Subject: Portable gas cutting carriage for plate edge preparation

We prepare the edges of steel plates for welding, in the shop and out in the yard. Today that is two passes with a hand torch and a lot of grinding. We need a portable oxy-fuel cutting carriage that runs on its own rail, laid on the plate, and carries two torches, so that both bevels are cut in one pass. We expect to take 3,000 a year for our branches.

It should cut plate of 5 to 100 mm at 80 to 800 mm/min, with the speed set steplessly while it runs. The rated pull is 52 N, for the hoses and cord it drags. It must carry 50 kg standing on its top. Between cuts the operator pushes it back by hand.

Each torch must tilt 45 degrees either way, move at least 120 mm across the cut, and lift at least 35 mm clear of the plate when square. The cut should lie within 120 mm of the rail's edge, because many of our plates are narrow.

One length of rail may be up to 2 m, must give at least 1.3 m of travel, and must join to the next. Hoses aside, the carriage should take up no more than 600 mm along the rail. Carriage and one rail together must stay under 24 kg.

Supply is 220 V, 50 Hz, single phase with earth. Oxygen comes at 7 bar and acetylene at 1.5 bar, through 9 x 15 mm hoses to G 3/8 unions, right-hand for oxygen and left-hand for fuel. Non-return valves and flashback arrestors are on our side.

Expect radiant heat, spatter, scale and dust. Our own fitters repair these machines with hand tools.

---

**What the cut asks of the drive**

The speed range is ten to one, and the axle turns very slowly. On 90 mm wheels, 800 mm/min is 2.8 rpm. The 52 N pull is 52 × 0.045 = 2.3 N m at the axle. The power is under a watt, so friction and steady speed matter more than motor size.

With the 50 kg centred over the axle and the torches overhanging one side, the near drive wheel carries about 400 N.

**Ten to one, set while running**

A DC motor with a controller would give the range. It needs electronics beside the flame, and our customer's fitters cannot mend those with hand tools. Change gears are robust but give steps, and cannot be shifted during a cut.

I take a 220 V, 9 W capacitor induction motor and vary the ratio mechanically. Two hardened cones, 11 to 45 mm over 48 mm, lie opposite ways with a crowned roller between them. Shifting the roller 23 mm each way along the flanks puts it on diameters of 43.4 and 12.6 mm. The ratio is 3.43 up or 3.43 down, 11.8 to 1 in all. With 22 mm it would be 10.3 to 1, and a lightly loaded motor near 1,500 rpm would not go below 83 mm/min. An 18-tooth pinion on the dial moves the roller's fork by a rack. The rack is 50 mm long and clears the wall between the case's rooms by 2.5 mm; at 54 mm it would touch.

A spring of about 23 N slides the drive cone into the wedge. Without friction the roller sees 23 / sin 19.5° = 69 N; friction may leave 53 N. The motor gives the cone torque only, through a cross pin in a slot, and each cone runs between two bearings.

**From 1,430 rpm to under 3**

The fixed reduction must be about 1,600. Spur gears would take four stages of 6.3 to 1. Two worm stages of 40 to 1 do it in one small case, and with a 3.6° lead angle they hold the carriage where it stops.

They cost efficiency. At a friction coefficient of 0.1 each stage passes about 37%, so 2,340 / 1,600 / 0.135 = 10.8 N mm is needed at the worm shaft. Bearings take an estimated 3 more. At top speed the motor offers 60 / 3.43 = 17.5 N mm, or about 16.5 after cone losses. With a traction coefficient of 0.06 the cones slip at 53 × 0.06 × 6.32 = 20 N mm or more, so at this setting they pass the motor's rated torque. At the lowest speed they slip at 53 × 0.06 × 21.68 = 69 N mm, before the motor stalls but far above the 14 needed.

The worm wheel sets the drive wheel's size. Its tips reach 21 mm below the axle. An 80 mm drive wheel would put them 21.5 mm above the plate, below the case's underside at 22 mm. At 90 mm they clear the inside of the floor by 1 mm.

**Pushing a carriage that locks itself**

Worms that hold also stop a man pushing. The last worm wheel therefore runs free on the axle, and a sprung dog with 40 pointed face teeth joins them. The tips cam into mesh wherever the wheels stand. A lever on top draws the dog out 5.5 mm, and a ball plunger holds it at either end.

**Rail and running gear**

The rail is 1,800 mm of 2.5 mm steel with a groove along each edge at 160 mm gauge. Two steel wheels drive and two 28 mm casters trail. Forty-five 60 mm holes bring the rail to about 4 kg. A tongue with 0.3 mm play joins lengths. The casters have 9 mm of trail and thrust ball bearings, so they swivel off the rail; lock screws hold them when wanted.

**Two torches on one arm**

Two separate bars would free each torch from the other, but a second tube adds 1.7 kg to the arm. One 30 × 4 mm steel tube carries both sliders. A torch unit of about 1.7 kg, 205 mm out from the holder, bends it by only 0.01 mm, so play matters more than stiffness. The bars are ground 0.1 mm under their bores, and screws across the slit sleeves take up the rest.

Cross feed and lift both use 12-tooth pinions in racks cut into the bars, 38 mm a turn. Each torch tilts on a 20 mm pin with a scale every 5 degrees. The second torch can swing half a turn on its lift bar, to trail for a double bevel or lead for square cuts.

A pin in a slot across the lift bar carries each torch. The slot leaves a 7.2 mm web at the bar's end. With 2.9 mm, a hard turn against the top stop could break the web and drop a lit torch.

**Gas, wires and heat**

Six needle valves stand on a brass distributor above the column: fuel, preheat oxygen and cutting oxygen for each torch. Each valve has its own union, so a fitter can change one alone. Every fuel union is left-handed with notched nuts. Six hoses arch to one tie, then run in two bundles.

The circuit is an inlet, a fuse, a forward-off-reverse switch, a capacitor and the motor. The fuse guards the wires, and a protector in the winding guards a stalled motor. Two steel sheets 7 mm apart shield the torch side. Gear grease and traction grease lie in separate rooms of a gasketed case.

**How the pieces are made at 3,000 a year**

The body, end cover, gear case, speed knob and handwheels are pressure die-cast in A380. This suits thin walls with many bosses, and asks for draft and cored holes. Gear case seats are bored afterwards; those of the worm shaft and drive cone are each cut in one set-up with their faces.

Sliders, knuckles, torch holders, bar holder and handle are gravity die-cast in A356, whose thicker sections take the clamp threads. Rail holes are punched before roll-forming. Cones and roller are 100Cr6, hardened and ground. Worms are hardened C45 against phosphor bronze wheels. Gas fittings are turned brass, silver-brazed where they never part; the distributor is forged.

Motor, switchgear, bearings, nozzles, hoses, clips and standard screws are bought.

**Assembly and service**

The drive is built and closed as a unit, then hung in the body by four screws. Cone spring and motor go in from the rear, so the motor comes out once handle and end cover are off. Cover, bottom plate, handle, casters and shield follow, then the arm and torches. Guide keys are bonded after their bars are in, so that the keyway sets their angle. Distributor and hoses come last, with a leak test.

**Check against the brief**

- Speed: 74 to 867 mm/min by calculation at 1,430 rpm. Creep between the cones lowers the top, and a lightly loaded motor near 1,500 rpm raises the bottom to 265 mm/min mid-scale / 3.43 = 77, so both ends are to be tested.
- Pull of 52 N: by calculation the drive gives it without a load, and the loaded wheels grip. With 50 kg on top, the axle bushes take about 600 × 0.1 × 6 / 1,600 / 0.135 = 1.7 N mm more, 15.5 of the 16.5 before rolling resistance. The laden pull is therefore not shown; that drag must be worked out and tested. Missed unladen: at 16 kg the wheels would skid at an estimated 44 N, and at the carriage's 17.2 kg, without hoses, they skid at about 47. A counterweight over the axle must bring it to 19 kg, for 44 × 19 / 16 = 52 N, so it needs at least 1.8 kg. This leaves nothing over, so the unladen pull is to be tested before the counterweight's mass is settled.
- 50 kg on top: missed. The axle sees about 100 MPa at its cross hole, and the whole carriage is to be load-tested, but column and dial leave the load no flat seat. It needs a cradle, which must come with the carriage. Where its feet stand on the body, and how it spans column and dial, have yet to be worked out.
- Pushing by hand: met with the clutch out, its teeth 2.7 mm clear.
- Tilt: met, 45 degrees each way; torch 2 must be swung forward for the full range.
- Cross movement: met, 147 and 140 mm, with the bar run out and the other slider moved aside.
- Lift when square: met, 36 mm with the torch fully gripped. Torch 2 must first swing forward; while trailing it meets its slider early.
- Cut to rail: met, about 88 mm at the plate's top face.
- Rail and travel: met, 1,835 mm over the tongue and 1,480 mm, with a joint.
- Length along the rail: met, about 520 mm.
- Mass: about 21.3 kg with the rail, by the volumes of the pieces, and 21.8 with 4.6 m of torch hose at about 0.1 kg a metre. With 1.8 kg of counterweight it is 23.6, leaving about 0.4 for cradle, hose clamp, grease and wires; to be worked out and weighed, and any excess taken off the castings. A 3 kg counterweight would pass the limit, at 24.8.
- Plate of 5 to 100 mm: missed with the 1.6 mm nozzles alone, which are too large for 5 mm plate. A set of sizes for the same seat must be chosen, and the range tested.
- Supply and gas inlets: met, a 220 V motor with an earthed inlet, and G 3/8 unions for 9 × 15 mm hose, left-hand for fuel.
- Repair with hand tools: met for motor and valves, held by screws and unions. Torch hoses have crimped ferrules, so made-up spares must be listed.
- Spatter, scale and dust: open. The motor's fan draws air through bare slots; whether they need a screen is to be settled by test.
- Gas tightness and heat: to be tested.

Some weak spots remain. With bar and sliders right out, an estimated 14 N on the outer slider tips the carriage; the counterweight must sit far enough out on the other side to prevent it, to be worked out and tested. The clutch and gears leave about 1 mm of play along the rail. The supply hoses have no anchor on the carriage. A clamp on the body must keep their pull off the gas joints. How it grips two hoses and the cord, and where its foot clears lever and switch, have yet to be worked out. Switching off stops travel only; the gas is shut by hand.

The model that follows does not yet have these, and release waits for them all:

- counterweight
- cradle
- hose clamp
- set of nozzle sizes

design.py (build123d, millimetres) builds the pieces and their assembly, and ends with product, the parts list, where each made piece names the folder of its shop programs. Its other words: bodies: what moves as one, the first standing still; joins: how the copies of a body hold; joints: a tree, each at 0 in the pose drawn; stops: copies that meet at the end of a range; couples: gears, screws, belts and cables; followers: pushed along until they touch; springs: their two ends; order: each copy with the way it comes from, and how far; show: about six seconds of the product at work; edge: stands at a table's edge; carries: the load of its use; yearly: how many are made in a year; spec: the ratings, loads, sizes and flows of such a product; drives: what moves each axis; tools: tool points with their payload; harnesses: wires and cables with their ends, holds and runs, cut to length. Part 1 of 4:

FILE: design.py
"""Rail-guided oxy-fuel cutting carriage with a double-cone drive and two torches."""

from collections import namedtuple
from functools import cache
from math import acos, asin, atan2, cos, degrees, hypot, pi, radians, sin, tan

from build123d import *


X, Y, Z = Vector(1, 0, 0), Vector(0, 1, 0), Vector(0, 0, 1)
ON_BASE = (Align.CENTER, Align.CENTER, Align.MIN)
PITCH = {3: 0.5, 4: 0.7, 5: 0.8, 6: 1, 8: 1.25}  # ISO 261 coarse threads
CLEAR = {3: 3.4, 4: 4.5, 5: 5.5, 6: 6.6, 8: 9}  # ISO 273 medium clearance holes
DRAFT, DRILL_POINT, SLIT = 1, 118, 1.6
MODULE, PRESSURE_ANGLE, BACKLASH = 1, 20, 0.1
TOOTH_PITCH = pi * MODULE

# A turned outline is a row of (diameter, z), outside and inside. A drilling starts at a point and runs along a direction.
Turned = namedtuple("Turned", "outside inside", defaults=[()])
Drilling = namedtuple("Drilling", "at along d depth kind thread length pitch mouth", defaults=["drilled", 0, 0, 0, 0])


def reamed(at, along, d, depth):
    return Drilling(at, along, d, depth, "reamed")


def spot_faced(at, along, d, depth):
    return Drilling(at, along, d, depth, "flat")


def countersunk(at, along, d, depth, mouth):
    return Drilling(at, along, d, depth, "countersunk", mouth=mouth)


def tapped(at, along, thread, length, pitch=0):
    pitch = pitch or PITCH[thread]
    return Drilling(at, along, round(thread - pitch, 1), length + 3 * pitch, "tapped", thread, length, pitch)


def stepped(start, *steps, edge=0.5):
    """The outside of a shaft from its steps (diameter, end); ends and shoulders are chamfered, narrow grooves are not."""
    ends, points = [start, *(z for _, z in steps)], []
    for k, (d, z) in enumerate(steps):
        def broken(other):
            if not 0 <= other < len(steps):
                return edge
            return edge if d - steps[other][0] > 2.4 * edge and ends[other + 1] - ends[other] > 1.6 else 0
        low, high = broken(k - 1), broken(k + 1)
        points += [(d - 2 * low, ends[k])] * bool(low) + [(d, ends[k] + low), (d, z - high)] + [(d - 2 * high, z)] * bool(high)
    return points


def bored(start, *steps, edge=0.3):
    """The inside of a sleeve from its steps (diameter, end), with a lead-in at each open mouth."""
    ends = [start, *(z for _, z in steps)]
    points = [p for k, (d, z) in enumerate(steps) for p in ((d, ends[k]), (d, z))]
    (first, low), (last, high) = points[0], points[-1]
    return ([(first + 2 * edge, low), (first, low + edge)] if first else points[:1]) + points[1:-1] + ([(last, high - edge), (last + 2 * edge, high)] if last else points[-1:])


def polar(radius, angle, z=0):
    return Vector(radius * cos(radians(angle)), radius * sin(radians(angle)), z)


# ---------------------------------------------------------------- rail
RAIL_START, RAIL_LENGTH, RAIL_SHEET, RAIL_HEIGHT, GAUGE = -645, 1800, 2.5, 7, 160
GROOVE_FLOOR, GROOVE_ANGLE, RAIL_LIP = 4, 45, 6
RAIL_HOLE, RAIL_PITCH, RAIL_ROW, RAIL_FIRST, RAIL_COUNT = 60, 70, 35, 50, 23
TONGUE_LENGTH, TONGUE_HEAD, TONGUE_NECK, TONGUE_PLAY = 35, 106, 88, 0.3
RAIL_HOLES = [(RAIL_FIRST + RAIL_PITCH * (k + (side < 0) / 2), side * RAIL_ROW) for side in (1, -1) for k in range(RAIL_COUNT - (side < 0))]
PLATE_EDGE = 186  # from the rail's middle to the edge that is being bevelled

# ---------------------------------------------------------------- body, cover, handle
FRONT, REAR, BOTTOM, WAIST, TOP, WALL = -52, 242, 22, 56, 148, 3.5
FRONT_HALF, REAR_HALF, CORNER, SHOULDER = 66, 78, 16, 8
CEILING = TOP - 4
SPLAY = degrees(atan2(REAR_HALF - FRONT_HALF, REAR - FRONT))
NOSE, NOSE_HALF, NOSE_TOP = -72, 37, 68
FLUTE_X, FLUTE_RADIUS, FLUTE_DEPTH = 129, 14, 6
OPENING_HALF, OPENING_TOP = 55, 126
ARM_WEB, ARM_TOP, COLUMN_PAD = 6.8, 84, 6.5
CASTER_X, CASTER_BOSS, CASTER_TOP, CASTER_LOCK = 262, 25, 106, 78
COVER_HALF, COVER_SEAT, COVER_END, COVER_WALL = 57.5, 57.8, 324, 2.5
COVER_SIDE = [(REAR, BOTTOM), (262, BOTTOM + 0.5), (COVER_END, 43), (COVER_END, 99), (251, TOP - 0.3), (REAR, TOP)]
COVER_EAR, COVER_SCREW_Y, COVER_SCREW_Z = 4, 63, 46
VENT_LENGTH, VENT_WIDTH, VENT_Y, VENT_ROWS = 42, 8, 25, (55, 71, 87)
SCALLOP_X, SCALLOP_Y, SCALLOP_Z, SCALLOP_RADIUS = 302, 46, 95, 6
HANDLE_TOP, HANDLE_END, HANDLE_KNEE, GRIP_X = 145, 368, 302, 342
HANDLE_OUTSIDE = [(REAR + 1, 79), (HANDLE_KNEE, 72), (HANDLE_END + 1, 55)]
HANDLE_INSIDE = [(GRIP_X, 52), (314, 58), (REAR + 1, 58)]
HANDLE_UNDERSIDE = [(REAR - 40, ARM_TOP), (HANDLE_KNEE, ARM_TOP), (HANDLE_KNEE + 4, 97), (HANDLE_END + 2, 130)]
HANDLE_SCREW_X, HANDLE_SCREW_Y, HANDLE_LEDGE = 291, 68, 8
ARM_LINE = [(REAR - 2, 72), (CASTER_X, 74.5), (HANDLE_SCREW_X, HANDLE_SCREW_Y)]
COLUMN_AT, DIAL_AT, LEVER_AT = Vector(24, 0, TOP), Vector(126, 0, TOP), Vector(204, -52, TOP)
INLET_AT, SWITCH_AT = Vector(192, 52, TOP + 1), Vector(226, 45, TOP)
INLET_SCREWS = [polar(16, a) for a in (90, 210, 330)]
EARTH_AT, CAPACITOR_AT, CLIP_AT = Vector(156, 40, 138), Vector(140, -28, 138), Vector(222, 8, 138)
FUSE_X, FUSE_Z, LUG = 96, 129, 0.8
HANGERS = [(-24, -42), (-24, 42), (168, 62.5), (225, -25)]  # bosses that carry the drive
PLATE_SCREWS = [(-2.5, -57.5), (-2.5, 51), (200.5, -57.5), (200.5, 51)]
CASTER_NOTCH = [(229, 90), (229, 74), (237, 68.5), (250, 68.5), (250, 90)]
BOTTOM_SHEET = 1.5

# ---------------------------------------------------------------- heat shield
SHIELD_FROM, SHIELD_TO, SHIELD_LOW, SHIELD_HIGH, SHIELD_Y = -21, 241, 13, 117, -106
SHIELD_SHEET, SHIELD_GAP, SHIELD_RIM, SHIELD_CORNER, SHIELD_BEND = 1.5, 7, 11, 9, 3
RIVET_HOLE, SHIELD_WINDOW = 6.2, (21, 16)
SHIELD_BACK = SHIELD_Y + 2 * SHIELD_SHEET + SHIELD_GAP
SHIELD_SCREW_Z, SHIELD_PADS = 92, ((55, 73.5), (198, 79.5))  # x, and half the width over the seats
SHIELD_RIVETS = [(x, z) for x in (-8, 107.5, 223) for z in (28, 95)]

# ---------------------------------------------------------------- wheels and axle
WHEEL_D, CASTER_D, RIM, TREAD, TRAIL = 90, 28, 8, 4.2, 9  # a caster swivels right round beside the end cover
RIM_FORM = [(TREAD / 2, 0), (3.1, 0.3), (RIM / 2, 1.1)]  # from the middle and in from the rim: it follows the groove
AXLE_X, AXLE_Z, AXLE_D = 25, RAIL_SHEET + WHEEL_D / 2, 12
CASTER_Z = RAIL_SHEET + CASTER_D / 2
BUSH_FACE, BUSH_FLANGE, BUSH_SEAT = 62.4, 2, 16
HUB_END, WHEEL_PIN = GAUGE / 2 - BUSH_FACE - BUSH_FLANGE - 0.2, 10


def rim(d):
    return [(d - 2 * drop, side * z) for side in (-1, 1) for z, drop in RIM_FORM[::side]]


DRIVE_WHEEL = Turned([*rim(WHEEL_D), (20, RIM / 2), (20, HUB_END - 0.5), (19, HUB_END)], bored(-RIM / 2, (AXLE_D, HUB_END)))
DRIVE_WHEEL_HOLES = [reamed((10, 0, WHEEL_PIN), -X, 4, 22)]
FORK_SHEET, FORK_GAP, FORK_WIDTH, FORK_SKIRT, FORK_CORNER, FORK_TOP, FORK_EYE = 2, 14, 30, 9, 8, WAIST - 1, 10
THRUST_D, THRUST_BORE, THRUST_HEIGHT = 21, 12, 5  # thrust ball bearing F12-21M, sunk in the boss: the body rides on it, clear of the fork
CASTER_HUB, FORK_HALF = FORK_GAP / 2 - 0.3, FORK_GAP / 2 + FORK_SHEET
FORK_HOLES = [Drilling((0, 0, 0), -Z, CLEAR[6], FORK_SHEET + 1)]
CASTER_WHEEL = Turned([(16, -CASTER_HUB), (16, -RIM / 2), *rim(CASTER_D), (16, RIM / 2), (16, CASTER_HUB)], bored(-CASTER_HUB, (8, CASTER_HUB)))
CASTER_PIN = Turned(stepped(-FORK_HALF - 3, (12, -FORK_HALF), (7.94, FORK_HALF + 0.2), (6, FORK_HALF + 1), (7.94, FORK_HALF + 3)))
CASTER_STEM = Turned(stepped(0, (THRUST_BORE - 0.05, CASTER_LOCK - FORK_TOP - 4), (9, CASTER_LOCK - FORK_TOP + 4), (THRUST_BORE - 0.05, 42)))
CASTER_STEM_HOLES = [tapped((0, 0, 0), Z, 6, 10)]
AXLE_BUSH = Turned(stepped(-7, (BUSH_SEAT + 0.04, 0), (21, BUSH_FLANGE), edge=0.4), bored(-7, (AXLE_D + 0.03, BUSH_FLANGE)))

# ---------------------------------------------------------------- cone drive
SHAFT_Z, MOTOR_Y, MOTOR_FACE = 76, 19, 205
MOTOR_FLANGE, MOTOR_HOLES, MOTOR_D, MOTOR_LENGTH = 70, 58, 66, 78  # 70 mm frame, holes on an 82 circle
MOTOR_PILOT, PILOT_HEIGHT, MOTOR_SHAFT, MOTOR_PIN = 26, 3, 20, 13.5  # pilot and cross-drilled shaft are made to order
MOTOR_SCREWS = [(a * MOTOR_HOLES / 2, b * MOTOR_HOLES / 2) for a in (-1, 1) for b in (-1, 1)]
CONE_SMALL, CONE_LARGE, CONE_LENGTH, CONE_X, CONE_STEM = 11, 45, 48, 135, 10
ROLLER_D, ROLLER_WIDTH, ROLLER_CROWN = 22, 7, 30
CONE_ANGLE, CONE_MEAN = degrees(atan2(CONE_LARGE - CONE_SMALL, 2 * CONE_LENGTH)), (CONE_SMALL + CONE_LARGE) / 2
ROLLER_WAY, ROLLER_SIDE = polar(1, -CONE_ANGLE), polar(1, 90 - CONE_ANGLE)
CONTACT = ROLLER_SIDE * ROLLER_D / 2  # from the roller's middle to the drive cone
WORM_Y, DRIVE_CONE_X, DRIVEN_CONE_X = MOTOR_Y - CONE_MEAN - 2 * CONTACT.Y, CONE_X + CONTACT.X, CONE_X - CONTACT.X
ROLLER_AT = Vector(CONE_X, (MOTOR_Y + WORM_Y) / 2, SHAFT_Z)
JOURNAL_FIT, FOOT_FIT, SEAT_FIT, FLOAT_FIT = 0.01, 0.008, 0.01, 0.02
ROLLER_TRAVEL = 23  # each way: 74 to 867 mm a minute at 1430 rpm
# Each cone runs between two bearings. The drive cone slides with both of its own, and the motor gives it torque only.
TAIL_BEARINGS, HUB_BEARING, NARROW_RING, CONE_FLOAT = (84, 199.5), 180, 5, 1.5
DRIVE_HUB_END, CONE_SLOT, CONE_SLOT_DEPTH = 196, 3.3, 7.5
DRIVEN_HUB_END, CONE_PIN, WORM_END = 93.5, 99, 104  # the short pinned hub rocks enough to take up what the case's two ends are out of line
CONE_FLANK = [(CONE_STEM, (CONE_STEM - CONE_MEAN) / (CONE_LARGE - CONE_SMALL) * CONE_LENGTH), (CONE_LARGE, CONE_LENGTH / 2), (CONE_LARGE, CONE_LENGTH / 2 + 1)]


def cone(tail, hub, bore_d, floor):
    """From the tail's journal to the hub's steps (diameter, end), about the middle of the flank."""
    back = CONE_FLANK[-1][1] + 0.5
    stem = stepped(tail - NARROW_RING, (8 + FOOT_FIT, tail), (CONE_STEM, 0), edge=0.3)[:-2]
    return Turned([*stem, *CONE_FLANK, (CONE_LARGE - 1, back), (hub[0][0], back), *stepped(back, *hub, edge=0.3)[2:]],
                  bored(tail - NARROW_RING, (0, floor), (bore_d, hub[-1][1])))


DRIVE_CONE = cone(TAIL_BEARINGS[0] + NARROW_RING - DRIVE_CONE_X, [(d, x - DRIVE_CONE_X) for d, x in ((19.5, HUB_BEARING), (17 + JOURNAL_FIT, HUB_BEARING + 5.5), (16, DRIVE_HUB_END))],
                  11, MOTOR_FACE - MOTOR_SHAFT - CONE_FLOAT - 0.5 - DRIVE_CONE_X)
DRIVEN_CONE = cone(DRIVEN_CONE_X - TAIL_BEARINGS[1], [(20, DRIVEN_CONE_X - DRIVEN_HUB_END)], 10, DRIVEN_CONE_X - WORM_END - 1)
DRIVEN_CONE_HOLES = [reamed((10, 0, DRIVEN_CONE_X - CONE_PIN), -X, 3, 22)]
ROLLER_EDGE = ROLLER_D - 2 * ROLLER_CROWN * (1 - cos(asin(ROLLER_WIDTH / 2 / ROLLER_CROWN)))
ROLLER = Turned([(ROLLER_EDGE, -ROLLER_WIDTH / 2), (ROLLER_D, 0), (ROLLER_EDGE, ROLLER_WIDTH / 2)], bored(-ROLLER_WIDTH / 2, (10.5, -NARROW_RING / 2), (13 - SEAT_FIT, ROLLER_WIDTH / 2)))
ROLLER_SPACER = Turned([(6, 0), (6, 2)], [(4.1, 0), (4.1, 2)])
CONE_SPRING = dict(wire=1.6, outer=25.5, active_coils=3, free_length=31, fitted_length=MOTOR_FACE - PILOT_HEIGHT - HUB_BEARING - NARROW_RING)  # 23 N, wedged to 53 to 68 N on the roller
HOUSING_SEAT, HOUSING_COLLAR, HOUSING_SUNK = 50, 56, 2  # the drive cone passes through the seat; the motor's flange shuts the collar in
CONE_HOUSING = Turned(stepped(HUB_BEARING - 3, (34, MOTOR_FACE - 8), (HOUSING_SEAT - 0.03, MOTOR_FACE - HOUSING_SUNK), (HOUSING_COLLAR - 1, MOTOR_FACE)),
                      bored(HUB_BEARING - 3, (MOTOR_PILOT + FLOAT_FIT, MOTOR_FACE), edge=0.5))

# ---------------------------------------------------------------- worm stages and clutch
WORM_PITCH_D, WORM_LENGTH, WHEEL_TEETH, WHEEL_FACE = 16, 20, 40, 8
THROAT = 3.6
WORM_D, WORM_CENTRES = WORM_PITCH_D + 2 * MODULE, (WORM_PITCH_D + WHEEL_TEETH * MODULE) / 2 + 0.1
LEAD_ANGLE = degrees(atan2(MODULE, WORM_PITCH_D))
LAY_X, LAY_Y = AXLE_X + WORM_CENTRES, WORM_Y + WORM_CENTRES
CASE_FRONT, CASE_NEAR, CASE_FAR, CASE_LOW, CASE_TOP, CASE_FLOOR, CASE_DRAFT = -7, -63, 56.5, BOTTOM, 112, 3.5, 0.6
CASE_STOCK, CASE_WALL, PARTITION = 1.3, 4, 78
GASKET, LID_SHEET = 0.5, 3  # the gasket is drawn free; the lid screws squeeze it
LID_LOW, LID_TOP = CASE_TOP + GASKET, CASE_TOP + GASKET + LID_SHEET
LID_OUTLINE = [(-32, -50), (-12, -50), (-12, CASE_NEAR), (197, CASE_NEAR), (206, -71.5), (220, -71.5), (232, -50), (232, -18), (MOTOR_FACE + 2, -18), (MOTOR_FACE + 2, -CASE_NEAR), (180, -CASE_NEAR),
               (176, 69), (160, 69), (154, CASE_FAR), (50, CASE_FAR), (42, -CASE_NEAR), (-12, -CASE_NEAR), (-12, 50), (-32, 50)]
GASKET_OUTLINE = [(CASE_FRONT, CASE_NEAR), (MOTOR_FACE, CASE_NEAR), (MOTOR_FACE, -CASE_NEAR), (181, -CASE_NEAR), (175, CASE_FAR + 1), (50, CASE_FAR + 1), (42, -CASE_NEAR), (CASE_FRONT, -CASE_NEAR)]
LID_SCREWS = [(-3, -58.5), (-3, 52), (79.5, -59), (79.5, 52.5), (201, -58.5), (188, 57)]
LID_DOWELS = [(202, -30), (AXLE_X, 58.5)]
CUP_SEAT, CUP_FLANGE, CUP_SCREWS = 30, 3, [polar(18.5, a) for a in (60, 180, 300)]
BEARING_CUP = Turned(stepped(-8, (CUP_SEAT - 0.03, 0), (45, CUP_FLANGE)), bored(-8, (22 + FLOAT_FIT, -2), (18, -0.5), (0, CUP_FLANGE)))
BEARING_CUP_HOLES = [Drilling(p + Z * CUP_FLANGE, -Z, CLEAR[3], 4) for p in CUP_SCREWS]
# Both bearings are pressed home on their worm before it goes in. Machined shoulders set its end play; the gasket's squeeze takes 0.1 off the layshaft's.
END_PLAY, FOOT_RELIEF = 0.3, 14  # the foot bearing stands on a flat shoulder 1 wide
WORM_BEARINGS, LAY_BEARINGS, LAY_PIN = (CASE_FRONT + 2, PARTITION + 4), (27, LID_TOP - 8.1 - END_PLAY), SHAFT_Z + 9
SLEEVE_SEAT, SLEEVE_END, GAP_SEAL = 26, 92.5, 10.4  # a narrow gap round the shaft keeps the two greases apart, without drag
SEAL_SLEEVE = Turned(stepped(PARTITION - 1.6, (CUP_SEAT - 1, PARTITION), (SLEEVE_SEAT - 0.03, SLEEVE_END), edge=0.3),
                     bored(PARTITION - 1.6, (22 + FLOAT_FIT, WORM_BEARINGS[1] + 6 + END_PLAY), (19.5, WORM_BEARINGS[1] + 7), (GAP_SEAL, SLEEVE_END)))
PARTITION_BACK, TAIL_SEAT, TAIL_CUP_D, TAIL_CUP_END = PARTITION + 3.5, 18, 22, 91
TAIL_CUP = Turned(stepped(PARTITION - 0.5, (TAIL_SEAT - 0.03, PARTITION_BACK), (TAIL_CUP_D, TAIL_CUP_END)),  # its floor ends the drive cone's inward travel
                  bored(PARTITION - 0.5, (0, PARTITION_BACK), (13, TAIL_BEARINGS[0] - CONE_FLOAT), (16 + FLOAT_FIT, TAIL_CUP_END), edge=0.8))
TAIL_CAP_SEAT, TAIL_CAP_END = 20, MOTOR_FACE + 3.5  # it carries the driven cone's tail and shuts the cone room
TAIL_CAP = Turned(stepped(MOTOR_FACE - 6, (TAIL_CAP_SEAT - 0.03, MOTOR_FACE), (24, TAIL_CAP_END)), bored(MOTOR_FACE - 6, (16 + FLOAT_FIT, MOTOR_FACE + 0.5), (14, MOTOR_FACE + 1.5), (0, TAIL_CAP_END)))
WORM_SHAFT = Turned(stepped(WORM_BEARINGS[0], (10 + JOURNAL_FIT, WORM_BEARINGS[0] + 6), (13, LAY_X - WORM_LENGTH / 2), (WORM_D, LAY_X + WORM_LENGTH / 2), (13, WORM_BEARINGS[1]),
                            (10 + JOURNAL_FIT, WORM_BEARINGS[1] + 7), (9.96, WORM_END)))
WORM_SHAFT_HOLES = [reamed((5, 0, CONE_PIN), -X, 3, 12)]
LAYSHAFT = Turned(stepped(LAY_BEARINGS[0], (8 + FOOT_FIT, LAY_BEARINGS[0] + NARROW_RING), (10.4, AXLE_Z - WORM_LENGTH / 2), (WORM_D, AXLE_Z + WORM_LENGTH / 2), (13, SHAFT_Z - WHEEL_FACE / 2),
                          (11.98, LAY_BEARINGS[1]), (10 + JOURNAL_FIT, LAY_BEARINGS[1] + 6), edge=0.3))
LAYSHAFT_HOLES = [reamed((6, 0, LAY_PIN), -X, 3, 14)]
WHEEL_BLANK = (WHEEL_TEETH + 2) * MODULE
LAY_WHEEL = Turned([(WHEEL_BLANK, -4), (WHEEL_BLANK, 4), (20, 4), (20, 13.5), (19, 14)], bored(-4, (12, 14)))
LAY_WHEEL_HOLES = [reamed((10, 0, LAY_PIN - SHAFT_Z), -X, 3, 22)]
FACE_TEETH, FACE_RING, FACE_GAP, FACE_DEPTH, FACE_ROOF, FACE_RECESS, FACE_MESH = 40, (31, 37), 1.5, 3, 0.8, 3.5, 2.8
WHEEL_TIPS = -WHEEL_FACE / 2 - FACE_RECESS
AXLE_WHEEL = Turned([(FACE_RING[1], WHEEL_TIPS), (FACE_RING[1], -WHEEL_FACE / 2), *LAY_WHEEL.outside], [(FACE_RING[0], WHEEL_TIPS), (FACE_RING[0], -WHEEL_FACE / 2), *bored(-WHEEL_FACE / 2, (AXLE_D + 0.03, 14))])
DOG_LENGTH, DOG_POCKET, DOG_THROW, DOG_CROSS_PIN, DOG_FACE = 41, 15, 5.5, 20, LAY_Y + WHEEL_TIPS + FACE_MESH
CLIP_12, GROOVE_12 = 1.2, 1.3  # DIN 6799 size 10
DOG_SPRING = dict(wire=1.2, outer=15.5, active_coils=5, free_length=36, fitted_length=21)  # 22 to 30 N
DOG_SEAT = DOG_FACE - DOG_LENGTH + DOG_POCKET - DOG_SPRING["fitted_length"]
AXLE_CLIPS = (DOG_SEAT - CLIP_12, LAY_Y - WHEEL_FACE / 2 - 0.1 - CLIP_12, LAY_Y + 14.1)
AXLE = Turned(stepped(-GAUGE / 2 - 4, *(s for y in AXLE_CLIPS for s in ((AXLE_D - 0.02, y - 0.05), (10, y - 0.05 + GROOVE_12))), (AXLE_D - 0.02, GAUGE / 2 + 4)))
AXLE_HOLES = [reamed((0, 6, y), -Y, 4, 14) for y in (WHEEL_PIN - GAUGE / 2, DOG_FACE - DOG_CROSS_PIN, GAUGE / 2 - WHEEL_PIN)]
FORK_Y, FORK_PIVOT, FORK_TAIL, FORK_BAR, FORK_THICK, FORK_PIN, PIVOT_HEIGHT = -41.5, 114, 218, 10, 8, 6, 10
DOG = Turned([(FACE_RING[1], 0), *stepped(0, (FACE_RING[1], 8), (22, DOG_FACE - FORK_Y + FORK_PIN / 2), (FACE_RING[1], DOG_LENGTH))[2:]],
             [(FACE_RING[0], 0), (FACE_RING[0], FACE_RECESS), *bored(FACE_RECESS, (AXLE_D + 0.03, DOG_LENGTH - DOG_POCKET), (16.5, DOG_LENGTH))])
DOG_SLOT, DOG_SLOT_ENDS = 4.06, (DOG_CROSS_PIN - DOG_THROW - 1, DOG_CROSS_PIN)
CLUTCH_FORK_HOLES = [reamed((0, 0, FORK_THICK), -Z, 8, FORK_THICK + 2), reamed((AXLE_X - FORK_PIVOT, 0, FORK_THICK), -Z, FORK_PIN, FORK_THICK + 2)]
PIVOT_BUSH = Turned(stepped(0, (7.95, FORK_THICK + 0.5), (14, PIVOT_HEIGHT), edge=0.3), bored(0, (CLEAR[4], PIVOT_HEIGHT)))
CRANK, CRANK_PIN, CRANK_END, CAM_LOW, LEVER_BOSS = 7, 8, 95, 124.5, 136.5
CRANK_START = degrees(asin((FORK_Y - FORK_BAR / 2 - CRANK_PIN / 2 - LEVER_AT.Y) / CRANK))
CLUTCH_FREE = CRANK_END - CRANK_START
# A ball plunger in the lid catches the crank at both ends of its swing: 13 N at the lever's tip.
DETENT_RADIUS, DETENT_ANGLE, DETENT_SEAT, DETENT_BALL, PLUNGER_LENGTH, PLUNGER_GAP = 14.5, -50, 4, 4.5, 16, 0.3
DETENT_AT, DETENT_DROP = Vector(LEVER_AT.X, LEVER_AT.Y, 0) + polar(DETENT_RADIUS, DETENT_ANGLE), (DETENT_BALL / sin(radians(45)) - DETENT_SEAT) / 2

# ---------------------------------------------------------------- dial and lever
SEAT_LENGTH, SEAT_NEAR, SEAT_FAR, SEAT_THICK, SEAT_SCREW, APRON_WIDTH, APRON_DROP = 68, -29, 24, 3.5, 27, 44, 25
LEVER_ANGLE, LEVER_LENGTH, LEVER_HUB, LEVER_HEIGHT, LEVER_PIN = 47, 58, 18, 21, 7
LEGEND_SHEET = 0.5
LEVER_LOW = TOP + SEAT_THICK + LEGEND_SHEET + 0.2
CAM_SHAFT = Turned(stepped(CAM_LOW, (35, LEVER_BOSS - 0.1), (9.95, LEVER_LOW + 13)))
CAM_SHAFT_HOLES = [reamed(polar(CRANK, CRANK_START - LEVER_ANGLE, CAM_LOW), Z, CRANK_PIN, 8.5), reamed((0, 5, LEVER_LOW + LEVER_PIN), -Y, 3, 12),
                   *(countersunk(polar(DETENT_RADIUS, DETENT_ANGLE - LEVER_ANGLE - a, CAM_LOW), Z, 2, 2.5, DETENT_SEAT) for a in (0, CLUTCH_FREE))]
LEVER_HOLES = [reamed((0, 0, 0), Z, 10, 15), reamed((0, LEVER_HUB / 2, LEVER_PIN), -Y, 3, 24)]
SEAT_HOLES = [Drilling((x, 0, SEAT_THICK), -Z, d, 5) for x, d in ((-SEAT_SCREW, CLEAR[3]), (0, 10.5), (SEAT_SCREW, CLEAR[3]))]
RING_D, RING_BORE, PLATE_SHEET, RING_TICKS = 98, 22, 1.5, 37
SKIRT_D, POINTER_TIP, POINTER_ANGLE, DIAL_BOSS = 64, 39, 237, 6
DRAG_GAP = 0.9  # for curved washers DIN 137 A: M8 is 0.5 thick and 1.7 high when free, M10 0.8 and 2
POINTER_TOP, POINTER_SCREW, KNOB_SCREW = 22, 18, 4
SPEED_KNOB = dict(d=46, hub=27, height=20, rim=12, flutes=6, cutter=9, depth=3)
POINTER_HOLES = [reamed((0, 0, POINTER_TOP), -Z, 10, 17), tapped((0, 14, POINTER_SCREW), -Y, 5, 11)]
SPEED_KNOB_HOLES = [reamed((0, 0, 0), Z, 10, 14), tapped((0, 14, KNOB_SCREW), -Y, 5, 11)]
# Fork, rack and pinion lie under the lid; a bush carries the dial shaft down to its pinion and centres the lid on it
DIAL_TEETH, RACK_LOW, RACK_HEIGHT, RACK_WIDTH, RACK_LENGTH, RACK_GAPS = 18, 103, 5, 12, 50, 17
DIAL_PINION, DIAL_BUSH_SEAT, DIAL_BOSS_LOW = (RACK_LOW + 0.6, RACK_LOW + RACK_HEIGHT + 3), 22, 140
DIAL_SHAFT = Turned(stepped(DIAL_PINION[0], ((DIAL_TEETH + 2) * MODULE, DIAL_PINION[1]), (9.95, TOP + 34)))
DIAL_FLAT, DIAL_FLAT_FROM = 4, TOP + POINTER_SCREW - 4
DIAL_BUSH = Turned(stepped(DIAL_PINION[1], (DIAL_BUSH_SEAT - 0.05, LID_TOP + 2), (15, DIAL_BOSS_LOW), edge=0.8), bored(DIAL_PINION[1], (10, DIAL_BOSS_LOW)))
RACK_MIDDLE, RACK_LINE = (DIAL_AT - ROLLER_AT).dot(ROLLER_WAY), (DIAL_AT - ROLLER_AT).dot(ROLLER_SIDE) + DIAL_TEETH * MODULE / 2 + 0.1
RACK_SCREWS, RACK_SCREW_BACK = (-14, 10), 6.5
RACK_HOLES = [Drilling((u - RACK_MIDDLE, RACK_SCREW_BACK, RACK_HEIGHT), -Z, CLEAR[3], RACK_HEIGHT + 1) for u in RACK_SCREWS]
# The fork slides on a rod between rack and roller, and rocks on it until the roller lies against both cones
SHIFTER_LENGTH, SHIFTER_WIDTH, SHIFTER_LEGS, SHIFTER_GAP, SHIFTER_LEDGE = 40, 12, 20, 9, 22
SHIFTER_FOOT, SHIFTER_THROAT, SHIFTER_NECK, SHIFTER_TOP = -6, 12.5, 21, RACK_LOW - SHAFT_Z
ROD_D, ROD_LENGTH, ROD_Z, ROD_BUSH, ROD_BUSH_LENGTH = 6, 100, 19, 8, 10
SHIFTER_HOLES = [reamed(X * SHIFTER_LEGS / 2, -X, 4, SHIFTER_LEGS + 2), reamed((SHIFTER_LENGTH / 2, 0, ROD_Z), -X, ROD_BUSH, SHIFTER_LENGTH + 2),
                 *(tapped((u, RACK_LINE + RACK_SCREW_BACK, SHIFTER_TOP), -Z, 3, 8) for u in RACK_SCREWS)]
POST_D, POST_SPIGOT, POST_TOP = 12, 6, LID_LOW - SHAFT_Z - ROD_Z
POSTS = [ROLLER_AT + Z * ROD_Z + ROLLER_WAY * side * (SHIFTER_LENGTH / 2 + ROLLER_TRAVEL + POST_D / 2) for side in (-1, 1)]  # they end the fork's travel
GUIDE_POST = Turned(stepped(-5.5, (POST_D, POST_TOP), (POST_SPIGOT - 0.04, POST_TOP + LID_SHEET - 0.5), edge=0.3))
GUIDE_POST_HOLES = [tapped(Z * (POST_TOP + LID_SHEET - 0.5), -Z, 4, 11), reamed(X * POST_D / 2, -X, ROD_D, 7.2)]

# ---------------------------------------------------------------- column and torch arm
BAR_X, BAR_Z, BAR_D, BAR_WALL, BAR_FROM, BAR_TO = -14, 183, 30, 4, -285, 380
BAR_FIRST_GAP, BAR_GAPS, BAR_STOPS = -262, 82, (-280.5, 95.5)  # with bar and sliders right out the carriage still stands on a slope of 8 degrees
KEYWAY, KEYWAY_DEPTH, KEYWAY_TO, TUBE_CAP, BAR_FIT = 5.1, 2, 88, 1.6, 0.1  # the bars are ground under their bores' sizes
KEY_D, KEY_WIDTH, KEY_WALL = 10, KEYWAY - 0.05, 6.5  # a brass plug with a milled tongue keys each sleeve to its bar
# It slips in after the bar, is turned by its slot until the tongue drops into the keyway, and is bonded with its head on a spot face
KEY_SUNK, KEY_HEAD, KEY_SLOT, KEY_SLOT_DEPTH = 1, 2, 1.5, 1
KEY_SHANK = KEY_WALL - KEY_SUNK - 0.3
GUIDE_KEY = Turned(stepped(-KEY_HEAD, (13, 0), (KEY_D - 0.04, KEY_SHANK + KEYWAY_DEPTH), edge=0.3))
COLUMN_D, COLUMN_SCREWS = 32, [polar(10.5, a) for a in (0, 120, 240)]
KEEPER_SEAT, KEEPER_Z, FOOT_SCREW_Z = 21.5, -12, 16  # two screws keep the holder on its column and the distributor in the holder
COLUMN_GROOVE = BAR_Z + KEEPER_Z - TOP
COLUMN = Turned(stepped(-3, (7.95, 0), (60, 4), (40, 11), (COLUMN_D - 0.04, COLUMN_GROOVE - 3), (26, COLUMN_GROOVE + 3), (COLUMN_D - 0.04, 41)))
COLUMN_HOLES = [tapped(p, Z, 5, 12) for p in COLUMN_SCREWS]
HOLDER_D, HOLDER_HALF, HOLDER_NEAR, HOLDER_FAR, HOLDER_LUG = 44, 24, -32, 22, 30
HOLDER_OFFSET = BAR_X - COLUMN_AT.X
SLEEVE_D, SLEEVE_HALF = BAR_D + 2 * KEY_WALL, 37
WHEEL_LEAN = 55
WHEEL_WAY, RACK_WAY = Vector(sin(radians(WHEEL_LEAN)), 0, cos(radians(WHEEL_LEAN))), Vector(-cos(radians(WHEEL_LEAN)), 0, sin(radians(WHEEL_LEAN)))
BAR_LOCK_Y, BAR_LOCK_BOSS = -18, 28
BAR_HOLES = [tapped(Y * y - WHEEL_WAY * BAR_D / 2, WHEEL_WAY, 4, 6) for y in BAR_STOPS]
HOLDER_BORES = [spot_faced((0, 0, HOLDER_HALF), -Z, COLUMN_D, 2 * HOLDER_HALF), spot_faced((HOLDER_OFFSET, HOLDER_FAR, 0), -Y, BAR_D, HOLDER_FAR - HOLDER_NEAR)]
HOLDER_HOLES = [Drilling((HOLDER_LUG, 11, 0), -Y, CLEAR[8], 10.5), tapped((HOLDER_LUG, -11, 0), Y, 8, 13),
                tapped((HOLDER_OFFSET, BAR_LOCK_Y, BAR_LOCK_BOSS), -Z, 6, 15), reamed((HOLDER_OFFSET, 0, -SLEEVE_D / 2), Z, KEY_D, 9),
                tapped((0, KEEPER_SEAT, KEEPER_Z), -Y, 5, 8), Drilling((0, KEEPER_SEAT, FOOT_SCREW_Z), -Y, CLEAR[5], 7)]
HOLDER_SEATS = [spot_faced((0, KEEPER_SEAT + 1, z), -Y, 10, 1) for z in (KEEPER_Z, FOOT_SCREW_Z)]
PINION_TEETH, PINION_SHIFT, PINION_FACE, PINION_BOSS, PINION_MOUTH, BUSH_HEX = 12, 0.3, 14, 22, 24, 18
PINION_RADIUS = PINION_TEETH * MODULE / 2
PINION_REACH = PINION_RADIUS + PINION_SHIFT * MODULE + 0.05
HANDWHEEL_LOW, HANDWHEEL_PIN = PINION_MOUTH + 4 + DRAG_GAP, 6
PINION = Turned([(7, -14), (7.95, -13.5), (7.95, -7), (14.6, -7), (14.6, 7), (7.95, 7), (7.95, 45.5), (7, 46)])
PINION_HOLES = [reamed((4, 0, HANDWHEEL_LOW + HANDWHEEL_PIN), -X, 3, 10)]
PINION_BUSH = Turned(stepped(7, (14.5, 14), (16, 22), (14.5, PINION_MOUTH), (21, PINION_MOUTH + 4), edge=0.6), bored(7, (8, PINION_MOUTH + 4)))
CROSS_WHEEL = dict(d=51, hub=18, height=26, rim=13, flutes=8, cutter=9, depth=1.5)
LIFT_WHEEL = dict(d=42, hub=18, height=26, rim=12, flutes=8, cutter=7, depth=1.5)
HANDWHEEL_HOLES = [reamed((0, 0, 0), Z, 8, 19), reamed((9.5, 0, HANDWHEEL_PIN), -X, 3, 20)]
LIFT_OFFSET, LIFT_D, LIFT_WALL, LIFT_SLEEVE, LIFT_SLEEVE_LOW, LIFT_SLEEVE_HIGH = -40, 22, 4, 30, -42, 22
LIFT_FROM, LIFT_TO, LIFT_STOP, LIFT_STOP_WAY, LIFT_FIRST_GAP, LIFT_GAPS = 11, 193, 172.5, polar(1, 135), 48, 38
LIFT_PINION = Vector(LIFT_OFFSET - LIFT_D / 2 + MODULE - PINION_REACH, 0, -10)
CROSS_PINION = RACK_WAY * (BAR_D / 2 - MODULE + PINION_REACH)
LIFT_KEYWAY_FROM, LIFT_KEY = 32.5, Vector(LIFT_OFFSET, LIFT_D / 2 + KEY_WALL, -34)
LIFT_HOLES = [tapped(LIFT_STOP_WAY * LIFT_D / 2 + Z * LIFT_STOP, -LIFT_STOP_WAY, 4, 6)]
GIB_RADIUS, GIB_HALF, GIB_SEAT, GIB_SCREWS = 30, 8, 7, (-25, 25)
EAR_X, EAR_HALF, EAR_Z, SLIDER_RIB = LIFT_OFFSET - 21, 7, (12, -34), 5
SLIDER_BORES = [spot_faced((0, SLEEVE_HALF, 0), -Y, BAR_D, 2 * SLEEVE_HALF), spot_faced((LIFT_OFFSET, 0, LIFT_SLEEVE_LOW), Z, LIFT_D, LIFT_SLEEVE_HIGH - LIFT_SLEEVE_LOW)]


def pinion_seat(centre, way):
    mouth = centre + way * PINION_MOUTH
    return [spot_faced(mouth, -way, 15, PINION_MOUTH + 7.4), tapped(mouth, -way, 16, 12, 1), reamed(mouth, -way, 8, PINION_MOUTH + 16.5)]


def pinch(seat, way, thread, near, far):
    """A screw across a slit: clear in the near jaw, tapped in the far one."""
    return [Drilling(seat, way, CLEAR[thread], near - SLIT / 2 + 0.2), tapped(seat, way, thread, near + far + 2)]


BUSH_SEAT_FACE = spot_faced(CROSS_PINION + WHEEL_WAY * (PINION_MOUTH + 2), -WHEEL_WAY, PINION_BOSS + 1, 2)
GIB_SEATS = [spot_faced(Y * y - RACK_WAY * GIB_RADIUS + WHEEL_WAY * (GIB_HALF + 0.5), -WHEEL_WAY, 13, GIB_HALF + 0.5 - GIB_SEAT) for y in (GIB_SCREWS[0], 0, GIB_SCREWS[1])]
KEY_SEAT, LIFT_KEY_SEAT, HOLDER_KEY_SEAT = (spot_faced(at - way * 3, way, 15, 3 + KEY_SUNK) for at, way in ((-Z * SLEEVE_D / 2, Z), (LIFT_KEY, -Y), (X * HOLDER_OFFSET - Z * SLEEVE_D / 2, Z)))
OIL_HOLE = Drilling((LIFT_OFFSET - 4, -LIFT_SLEEVE / 2, 2), Y, 3, 6)
SLIDER_HOLES = [reamed((0, 0, -SLEEVE_D / 2), Z, KEY_D, 9), reamed(LIFT_KEY, -Y, KEY_D, 9), OIL_HOLE,
                *(h for seat, thread in zip(GIB_SEATS, (4, 6, 4)) for h in pinch(seat.at + seat.along * seat.depth, seat.along, thread, GIB_SEAT, GIB_HALF)),
                *(h for z in EAR_Z for h in pinch((EAR_X, EAR_HALF, z), -Y, 4, EAR_HALF, EAR_HALF))]
KNUCKLE_D, KNUCKLE_BACK, KNUCKLE_FACE, KNUCKLE_TOP, KNUCKLE_BOSS, KNUCKLE_SEAT, SWIVEL_D = 36, -24, 16, 30, 20, 18.5, 20
# A knuckle swings half a turn on its lift bar, so that its torch leads or trails. A pin in the bar's slot carries it, and a wing screw locks it
SWING, SWING_PIN, SWING_PIN_Z, SWING_SLOT, SWING_LOCK, SWING_BOSS = 180, 3, 19.8, 3.2, 24.5, 18.5  # the pin enters just above the knuckle's round body
BEVEL, BEVEL_STEP, BEVEL_STOP, COLLAR_D, COLLAR = 45, 5, 14, 38, 6
COLLAR_FACE, TICK_LENGTH, STOP_ARC, STOP_SLOT, STOP_SLOT_DEPTH = KNUCKLE_FACE + 0.1, 2.4, BEVEL - 0.4, 4.2, 3.5
INDEX_WIDTH, INDEX_DEPTH = 1, 0.5
INDEX_FLOOR, INDEX_ENDS = LIFT_SLEEVE / 2 - INDEX_DEPTH, (KNUCKLE_TOP + INDEX_WIDTH, COLLAR_D / 2)
KNUCKLE_HOLES = [reamed((KNUCKLE_FACE, 0, 0), -X, SWIVEL_D, 42), tapped((0, 0, -KNUCKLE_SEAT), Z, 6, 13), tapped((0, SWING_BOSS, SWING_LOCK), -Y, 5, 10), reamed((KNUCKLE_FACE, 0, SWING_PIN_Z), -X, SWING_PIN, 7)]
KNUCKLE_SPOT_FACE = spot_faced((0, 0, -KNUCKLE_BOSS - 0.5), Z, 16, KNUCKLE_BOSS + 0.5 - KNUCKLE_SEAT)
KNUCKLE_SOCKET = spot_faced((0, 0, KNUCKLE_TOP), -Z, LIFT_D, KNUCKLE_TOP - LIFT_FROM)
TORCH_OFFSET, TORCH_D, CLAMP_D, CLAMP_HALF, CLAMP_LUG, NECK_D, NECK_PIN = 60, 28, 38, 12, 27, 30, 31
NECK_END = KNUCKLE_FACE + COLLAR - TORCH_OFFSET
SWIVEL_PIN = Turned(stepped(KNUCKLE_BACK + 1, (SWIVEL_D - 0.05, -3.3), (17, 3.3), (SWIVEL_D - 0.05, COLLAR_FACE), (COLLAR_D, KNUCKLE_FACE + COLLAR), (16.04, 37)))
SWIVEL_PIN_HOLES = [reamed((8.5, 0, NECK_PIN), -X, 4, 19), reamed((-BEVEL_STOP, 0, KNUCKLE_FACE + COLLAR), -Z, 4, 8)]
CLAMP_BORE = spot_faced((0, 0, CLAMP_HALF), -Z, TORCH_D, 2 * CLAMP_HALF)
CLAMP_SEAT = spot_faced((CLAMP_LUG, GIB_HALF + 0.5, 0), -Y, 13, GIB_HALF + 0.5 - GIB_SEAT)
CLAMP_HOLES = [reamed((NECK_END, 0, 0), X, 16, 16.5), reamed((NECK_PIN - TORCH_OFFSET, 0, NECK_D / 2), -Z, 4, 31), *pinch((CLAMP_LUG, GIB_SEAT, 0), -Y, 6, GIB_SEAT, GIB_HALF)]
# Each torch unit as it is set: place on the bar, pivot height, side of the holder, bevel about +X, pivot to tip.
Unit = namedtuple("Unit", "y z side bevel reach")
UNITS = [Unit(-123, 95, -1, -30, 100), Unit(-237, 59, 1, 45, 77)]

# ---------------------------------------------------------------- gas
BLOCK_Z, BLOCK_HALF, BLOCK_X, BLOCK_Y, LOBE, LOBE_END = 225, 12, 21, 31, 18, 42
RISER_X, RISER_Y, RISER_END, INLET_Y, LOW_GALLERY, HIGH_GALLERY = 12, 11.5, 33, 20, -3, 4
RISERS = [(0, RISER_END, 90), (-RISER_X, RISER_Y, 150), (RISER_X, RISER_Y, 30), (0, -RISER_END, 270), (-RISER_X, -RISER_Y, 210), (RISER_X, -RISER_Y, 330)]  # fuel, preheat, cutting; twice
# Unions with a 60 degree seat: M12 x 1 on the torch hoses, M14 x 1 under the valves, G 3/8 (EN 560) at the inlets. Every fuel union is left-handed.
Union = namedtuple("Union", "thread pitch core hexagon grip spigot sunk collar shoulder length seat bore neck tail hose")
TORCH_UNION = Union(12, 1, 11, 14, 8, 10.5, 5, 13, 1.5, 12, 9, 4.5, 7, 21, 12)
VALVE_UNION = Union(14, 1, 13, 16, 8, 12, 4, 15, 1.5, 12, 10.5, 5, 10, 21, 0)
SUPPLY_UNION = Union(16.662, 1.337, 15.3, 20, 10, 12.9, 5, 21, 4.5, 17, 12, 6, 10.5, 34, 15)
PIPE_THREAD = dict(angle=55, height=0.856)  # the Whitworth form of G 3/8 (ISO 228)
HOSE_FROM, BARBS, BARB_PITCH, BARB_HEIGHT, BARB_ROOT = 9.5, 2, 4, 0.5, 1.1  # the barbs stretch a 6 or 9 hose by a sixth
SEAT_SLOPE, INLET_HEX, BRAZE_GAP = 2 * tan(radians(30)), 18, 0.1
FOOT_SPIGOT = 6
FOOT = Turned(stepped(-16, (COLUMN_D - 0.04, 0), (38, 6), (FOOT_SPIGOT, 7.8)), bored(-16, (22, -1), (0, 7.8)))
FOOT_HOLES = [tapped((0, COLUMN_D / 2, FOOT_SCREW_Z - HOLDER_HALF), -Y, 5, 7.5)]
GALLERIES = [Drilling((0, -LOBE_END, LOW_GALLERY), Y, 5, LOBE_END + 1), Drilling((0, LOBE_END, LOW_GALLERY), -Y, 5, LOBE_END - 1), Drilling((RISER_X, -BLOCK_Y, LOW_GALLERY), Y, 5, BLOCK_Y + RISER_Y - 0.5),
             *(Drilling((-BLOCK_X, y, HIGH_GALLERY), X, 4, BLOCK_X + RISER_X) for y in (-RISER_Y, RISER_Y))]
PLUG = Turned([(5.4, 0), (5.4, 2.7), (4.8, 3)])


def port(at, along, u, d, depth):
    """The socket for a nipple's spigot, and the gas way behind it."""
    return [Drilling(at, along, u.spigot + BRAZE_GAP, u.sunk), Drilling(at, along, d, depth)]


BLOCK_HOLES = [*(Drilling(g.at, g.along, 5.5, 3.2) for g in GALLERIES), *GALLERIES, Drilling((0, 0, -BLOCK_HALF), Z, FOOT_SPIGOT + BRAZE_GAP, 2),
               *(h for x, y, _ in RISERS for h in port((x, y, BLOCK_HALF), -Z, VALVE_UNION, 4, BLOCK_HALF - (HIGH_GALLERY if x < 0 else LOW_GALLERY))),
               *(h for y, depth in ((-INLET_Y, BLOCK_X - RISER_X), (INLET_Y, BLOCK_X)) for h in port((BLOCK_X, y, LOW_GALLERY), -X, SUPPLY_UNION, 5, depth))]
VALVE_D, GLAND_HEX, VALVE_SEAT, OUTLET, VALVE_END, VALVE_LIFT, SPINDLE_PITCH = 18, 14, 3, 5, 21.5, 1.5, 0.75
VALVE_FLOOR = VALVE_D / 2 - TORCH_UNION.sunk
VALVE_Z = BLOCK_Z + BLOCK_HALF + VALVE_UNION.length + VALVE_UNION.tail + VALVE_FLOOR
# The packing lies in a stuffing box in the body and seals on the spindle's land. The gland nut presses it through the washer; the land's shoulder stops on the nut's crown
GLAND_THREAD, BOX_D, BOX_FLOOR, LAND_D, PACKING_LENGTH, FOLLOWER, CROWN = 12, 9, 17, 6.5, 3, 4.5, 2
BODY_THREAD, SPINDLE_THREAD, BACK_SEAT = (7.3, 14.5), (10, 15.2), BOX_FLOOR + PACKING_LENGTH + FOLLOWER
VALVE_KNOB_D, VALVE_KNOB_HEIGHT, VALVE_KNOB_WEB, VALVE_KNOB_LOW = 25, 12, 7, BACK_SEAT + CROWN + VALVE_LIFT + 1
# A square on the stem carries the knob's torque, and the nut only keeps the knob on it
VALVE_STEM_D, KNOB_SQUARE, SQUARE_PLAY, SQUARE_LENGTH, SQUARE_LEAD, KNOB_STUD, KNOB_RELIEF = 4.8, 3.7, 0.1, 5.3, 0.7, 3, 2.3
STEM_SQUARE, SQUARE_END = KNOB_SQUARE - SQUARE_PLAY, VALVE_KNOB_LOW + SQUARE_LENGTH
KNOB_THREAD, GLAND_GRIP, GLAND_ROOM = (SQUARE_END + 1.5, VALVE_KNOB_LOW + 10), 6, BACK_SEAT - VALVE_END
VALVE_BODY = Turned(stepped(-7.2, (VALVE_D, 12), (GLAND_THREAD - 1.4, 14), (GLAND_THREAD, VALVE_END), edge=0.6),
                    [(0, -7.2), (0, -2.4), (3, -1.5), (3, VALVE_SEAT), (5.2, VALVE_SEAT), *bored(VALVE_SEAT, (5.2, BODY_THREAD[0]), (6, BODY_THREAD[1]), (LAND_D + 0.1, BOX_FLOOR), (BOX_D, VALVE_END))[2:]])
VALVE_PORTS = [[spot_faced(p, -side * X, d + BRAZE_GAP, TORCH_UNION.sunk), Drilling(p, -side * X, 3.5, depth)]
               for side, z, d, depth in ((-1, 0, VALVE_UNION.neck, 8.5), (1, OUTLET, TORCH_UNION.spigot, 7.5)) for p in [(side * VALVE_D / 2, 0, z)]]

SPINDLE = Turned([(1.5, 3), (4.5, 6), *stepped(6, (4.5, SPINDLE_THREAD[0]), (6, SPINDLE_THREAD[1]), (4.9, BOX_FLOOR - 0.3), (LAND_D, BACK_SEAT), (VALVE_STEM_D, SQUARE_END), edge=0.3)[2:-2],
                  (VALVE_STEM_D, SQUARE_END - SQUARE_LEAD), (VALVE_STEM_D - 2 * SQUARE_LEAD, SQUARE_END), (KNOB_RELIEF, SQUARE_END), *stepped(SQUARE_END, (KNOB_RELIEF, KNOB_THREAD[0]), (KNOB_STUD, KNOB_THREAD[1]), edge=0.3)[2:]])
PACKING_WASHER = Turned([(BOX_D - 0.1, 0), (BOX_D - 0.1, FOLLOWER)], [(LAND_D + 0.1, 0), (LAND_D + 0.1, FOLLOWER)])
PACKING = Turned([(BOX_D, 0), (BOX_D, PACKING_LENGTH)], [(LAND_D, 0), (LAND_D, PACKING_LENGTH)])  # drawn free; the gland nut can squeeze it by 1
GLAND_NUT = Turned(stepped(-GLAND_GRIP, (16.4, GLAND_ROOM + CROWN), edge=1.2),
                   [(GLAND_THREAD, -GLAND_GRIP), (GLAND_THREAD, 1), (GLAND_THREAD - 1, 1), (GLAND_THREAD - 1, GLAND_ROOM), (4.9, GLAND_ROOM), (4.9, GLAND_ROOM + CROWN)])


def thread_start(u):
    return u.shoulder + round(1.5 * u.pitch, 1)


def nipple(u):
    threaded = stepped(u.shoulder, (u.core - 0.5, thread_start(u)), (u.thread, u.length), edge=0.6)[2:]
    return Turned([*stepped(-u.sunk, (u.spigot, 0), (u.collar, u.shoulder), edge=u.shoulder / 5), (u.core - 0.5, u.shoulder), *threaded],
                  [(u.bore, -u.sunk), (u.bore, u.length - (u.seat - u.bore) / SEAT_SLOPE), (u.seat, u.length)])


def tail(u):
    """Barbed for a hose, with a land behind the barbs for the clip; or plain, to be brazed into a valve."""
    collar, root = u.core - 0.4, u.neck - 2 * BARB_HEIGHT
    barbs = [p for k in range(BARBS, 0, -1) for z in [u.tail - k * BARB_PITCH] for p in ((root, z), (u.neck, z), (u.neck, z + 0.4), (root, z + BARB_PITCH - BARB_ROOT))]
    shank = [(u.neck, HOSE_FROM), (root, HOSE_FROM), *barbs[:-1]] if u.hose else [(u.neck, u.tail - 0.5)]
    return Turned([(u.seat - 2.5 * SEAT_SLOPE, -2.5), (collar, (collar - u.seat) / SEAT_SLOPE), (collar, 4), (u.neck, 4), *shank, (u.neck - (1.6 if u.hose else 1), u.tail)],
                  [(u.bore - 0.5, -2.5), (u.bore - 0.5, u.tail)])


def union_nut(u, left=False):
    corners = round(u.hexagon * 1.17, 1)
    plain, notch = stepped(-u.grip, (corners, 6.5), edge=1.2), [(corners, 2), (u.hexagon + 0.4, 2), (u.hexagon + 0.4, 3.1), (corners, 3.1)]
    return Turned([*plain[:2], *notch * left, *plain[2:]], [(u.thread, -u.grip), (u.thread, 1.5), (u.core, 1.5), (u.core, 4), (u.neck + 0.2, 4), (u.neck + 0.2, 6.5)])


TORCH_MOUTH, TORCH_SHANK, TORCH_HEAD, TORCH_TOP, TORCH_HEX, NOZZLE_HEX = 48, 63, 113, 125, 35, 22
PORT_RADIUS, WAY_RADIUS = 12, 9.8  # an open spanner swings 60 degrees on each union nut between its neighbours
PORTS = (-30, 210, 90)  # fuel, preheat oxygen, cutting oxygen
NOZZLE_SEAT = [(14.4, 60), (6.4, 75)]  # single-cone seat of a tip-mixing nozzle, 30 degrees
TORCH = Turned([(16.8, TORCH_MOUTH), (18, TORCH_MOUTH + 0.6), (18, 57), (16.6, 57), (16.6, 59), (22, 59), (TORCH_D - 0.04, TORCH_SHANK), (TORCH_D - 0.04, TORCH_HEAD),
                (TORCH_HEX, TORCH_HEAD), (41, TORCH_HEAD + 1.7), (41, TORCH_TOP - 1.7), (TORCH_HEX, TORCH_TOP)],
               [(14.4, TORCH_MOUTH), *NOZZLE_SEAT, (6.4, 82), (0, 83.9), (0, TORCH_TOP)])


def passage(start, end, d):
    return Drilling(start, (end - start).normalized(), d, (end - start).length)


PORT_FLOOR = TORCH_TOP - TORCH_UNION.sunk
TORCH_HOLES = [*(Drilling(polar(PORT_RADIUS, a, TORCH_TOP), -Z, TORCH_UNION.spigot + BRAZE_GAP, TORCH_UNION.sunk) for a in PORTS),
               *(h for a, (r, z), meet in zip(PORTS, ((4.5, 61.7), (3.4, 67.3)), (69, 81))
                 for h in (passage(polar(WAY_RADIUS, a, PORT_FLOOR), polar(WAY_RADIUS, a, meet - 1), 5.3), passage(polar(r, a, z), polar(WAY_RADIUS, a, meet), 2))),
               passage(polar(WAY_RADIUS, PORTS[2], PORT_FLOOR), Z * 81, 5)]
NOZZLE_NUT = Turned([(15, 39), (16, 39.5), (16, 42), (22, 42), (25.8, 43.2), (25.8, 55.8), (22, 57)], [(12.2, 39), (12.2, 44), (17, 44), (17, 46), (18, 46), (18, 57)])


# ================================================================ shared features
def place(at, way=Z, across=None):
    """Origin at a point, own z along way, own x along across."""
    way = Vector(way)
    return Plane(origin=Vector(at), z_dir=way, x_dir=across or (X if abs(way.X) < 1e-6 else Y.cross(way) if abs(way.Y) < 1e-6 else Z)).location


def half_section(shape):
    inside = list(shape.inside) or [(0, shape.outside[0][1]), (0, shape.outside[-1][1])]
    with BuildSketch(Plane.XZ) as sketch:
        Polygon(*[(d / 2, z) for d, z in [*shape.outside, *reversed(inside)]], align=None)
    return sketch.sketch


def drill(holes):
    tools = []
    for h in holes:
        point = 0 if h.kind == "flat" else h.d / 2 / tan(radians(DRILL_POINT / 2))
        mouth = [(h.thread, 0), (h.thread, h.length), (h.d, h.length)] if h.thread else [(h.mouth, 0), (h.d, (h.mouth - h.d) / 2)] if h.mouth else [(h.d, 0)]
        section = Plane(origin=h.at, z_dir=h.along) * half_section(Turned([*mouth, (h.d, h.depth)], [(0, 0), (0, h.depth + point)]))
        tools.append(revolve(section, Axis(h.at, h.along), mode=Mode.PRIVATE))
    if tools:
        add(tools, mode=Mode.SUBTRACT)


def bore(holes, through=True):
    """Bored seats with a 0.5 lead-in."""
    for h in holes:
        frame = place(h.at, h.along)
        revolve(frame * half_section(Turned([(h.d + 1, 0), (h.d, 0.5), (h.d, h.depth + through)])), Axis(h.at, h.along), mode=Mode.SUBTRACT)


def turned(shape, holes=(), hexagon=0):
    with BuildPart() as part:
        revolve(half_section(shape), Axis.Z)
        if hexagon:
            with BuildSketch(Plane.XY.offset(shape.outside[0][1])):
                RegularPolygon(hexagon / 2, 6, major_radius=False, rotation=30)
            extrude(amount=shape.outside[-1][1] - shape.outside[0][1], mode=Mode.INTERSECT)
        drill(holes)
    return part.part


def boss(at, way, d, length, draft=DRAFT, mode=Mode.ADD):
    """A round boss or core pin, d across at its root."""
    with Locations(place(at, way)):
        if draft:
            Cone(d / 2, d / 2 - length * tan(radians(draft)), length, align=ON_BASE, mode=mode)
        else:
            Cylinder(d / 2, length, align=ON_BASE, mode=mode)


def outline(plane, points, radius=0):
    with BuildSketch(plane) as sketch:
        turn = sum(a[0] * b[1] - b[0] * a[1] for a, b in zip(points, [*points[1:], points[0]]))
        Polygon(*(points if turn > 0 else points[::-1]), align=None)
        if radius:
            fillet(sketch.vertices(), radius)
    return sketch.sketch


def block(plane, u0, u1, v0, v1, radius=0):
    return outline(plane, [(u0, v0), (u1, v0), (u1, v1), (u0, v1)], radius)


def level(z):
    return Plane.XY.offset(z)


def both_sides(points):
    return [*points, *((x, -y) for x, y in reversed(points))]


def bent_section(plane, middle, thickness, radius):
    with BuildSketch(plane) as sketch:
        with BuildLine():
            FilletPolyline(*middle, radius=radius + thickness / 2)
        trace(line_width=thickness)
    return sketch.sketch


def gear_section(plane, teeth, shift=0, backlash=BACKLASH):
    """Involute teeth, the first on +x."""
    pitch, angle = teeth * MODULE / 2, radians(PRESSURE_ANGLE)
    base, tip, root = pitch * cos(angle), pitch + (1 + shift) * MODULE, pitch - (1.25 - shift) * MODULE
    involute = lambda a: tan(a) - a
    half = lambda r: degrees((TOOTH_PITCH / 2 + 2 * shift * MODULE * tan(angle) - backlash) / (2 * pitch) + involute(angle) - involute(acos(min(base / r, 1))))
    foot = base if base > root + 0.1 else root
    radii = (foot, (foot + tip) / 2, tip)
    with BuildLine() as tooth:
        for side in (-1, 1):
            ThreePointArc(*[polar(r, side * half(r)) for r in radii])
            if foot > root:
                Line(polar(root, side * half(root)), polar(base, side * half(base)))
        ThreePointArc(polar(tip, -half(tip)), polar(tip, 0), polar(tip, half(tip)))
        ThreePointArc(polar(root, half(root)), polar(root, 180 / teeth), polar(root, 360 / teeth - half(root)))
    with BuildSketch(plane) as sketch:
        make_face([edge.rotate(Axis.Z, 360 * k / teeth) for k in range(teeth) for edge in tooth.edges()])
    return sketch.sketch


def rack_gaps(plane, first, count):
    """The pitch line is the plane's x axis; the teeth point to its +y."""
    half = lambda v: TOOTH_PITCH / 4 + v * tan(radians(PRESSURE_ANGLE))
    low, high = -1.25 * MODULE, 1.2 * MODULE
    with BuildSketch(plane) as sketch:
        with Locations(*[(first + k * TOOTH_PITCH, 0) for k in range(count)]):
            Polygon((-half(low), low), (half(low), low), (half(high), high), (-half(high), high), align=None)
    return sketch.sketch
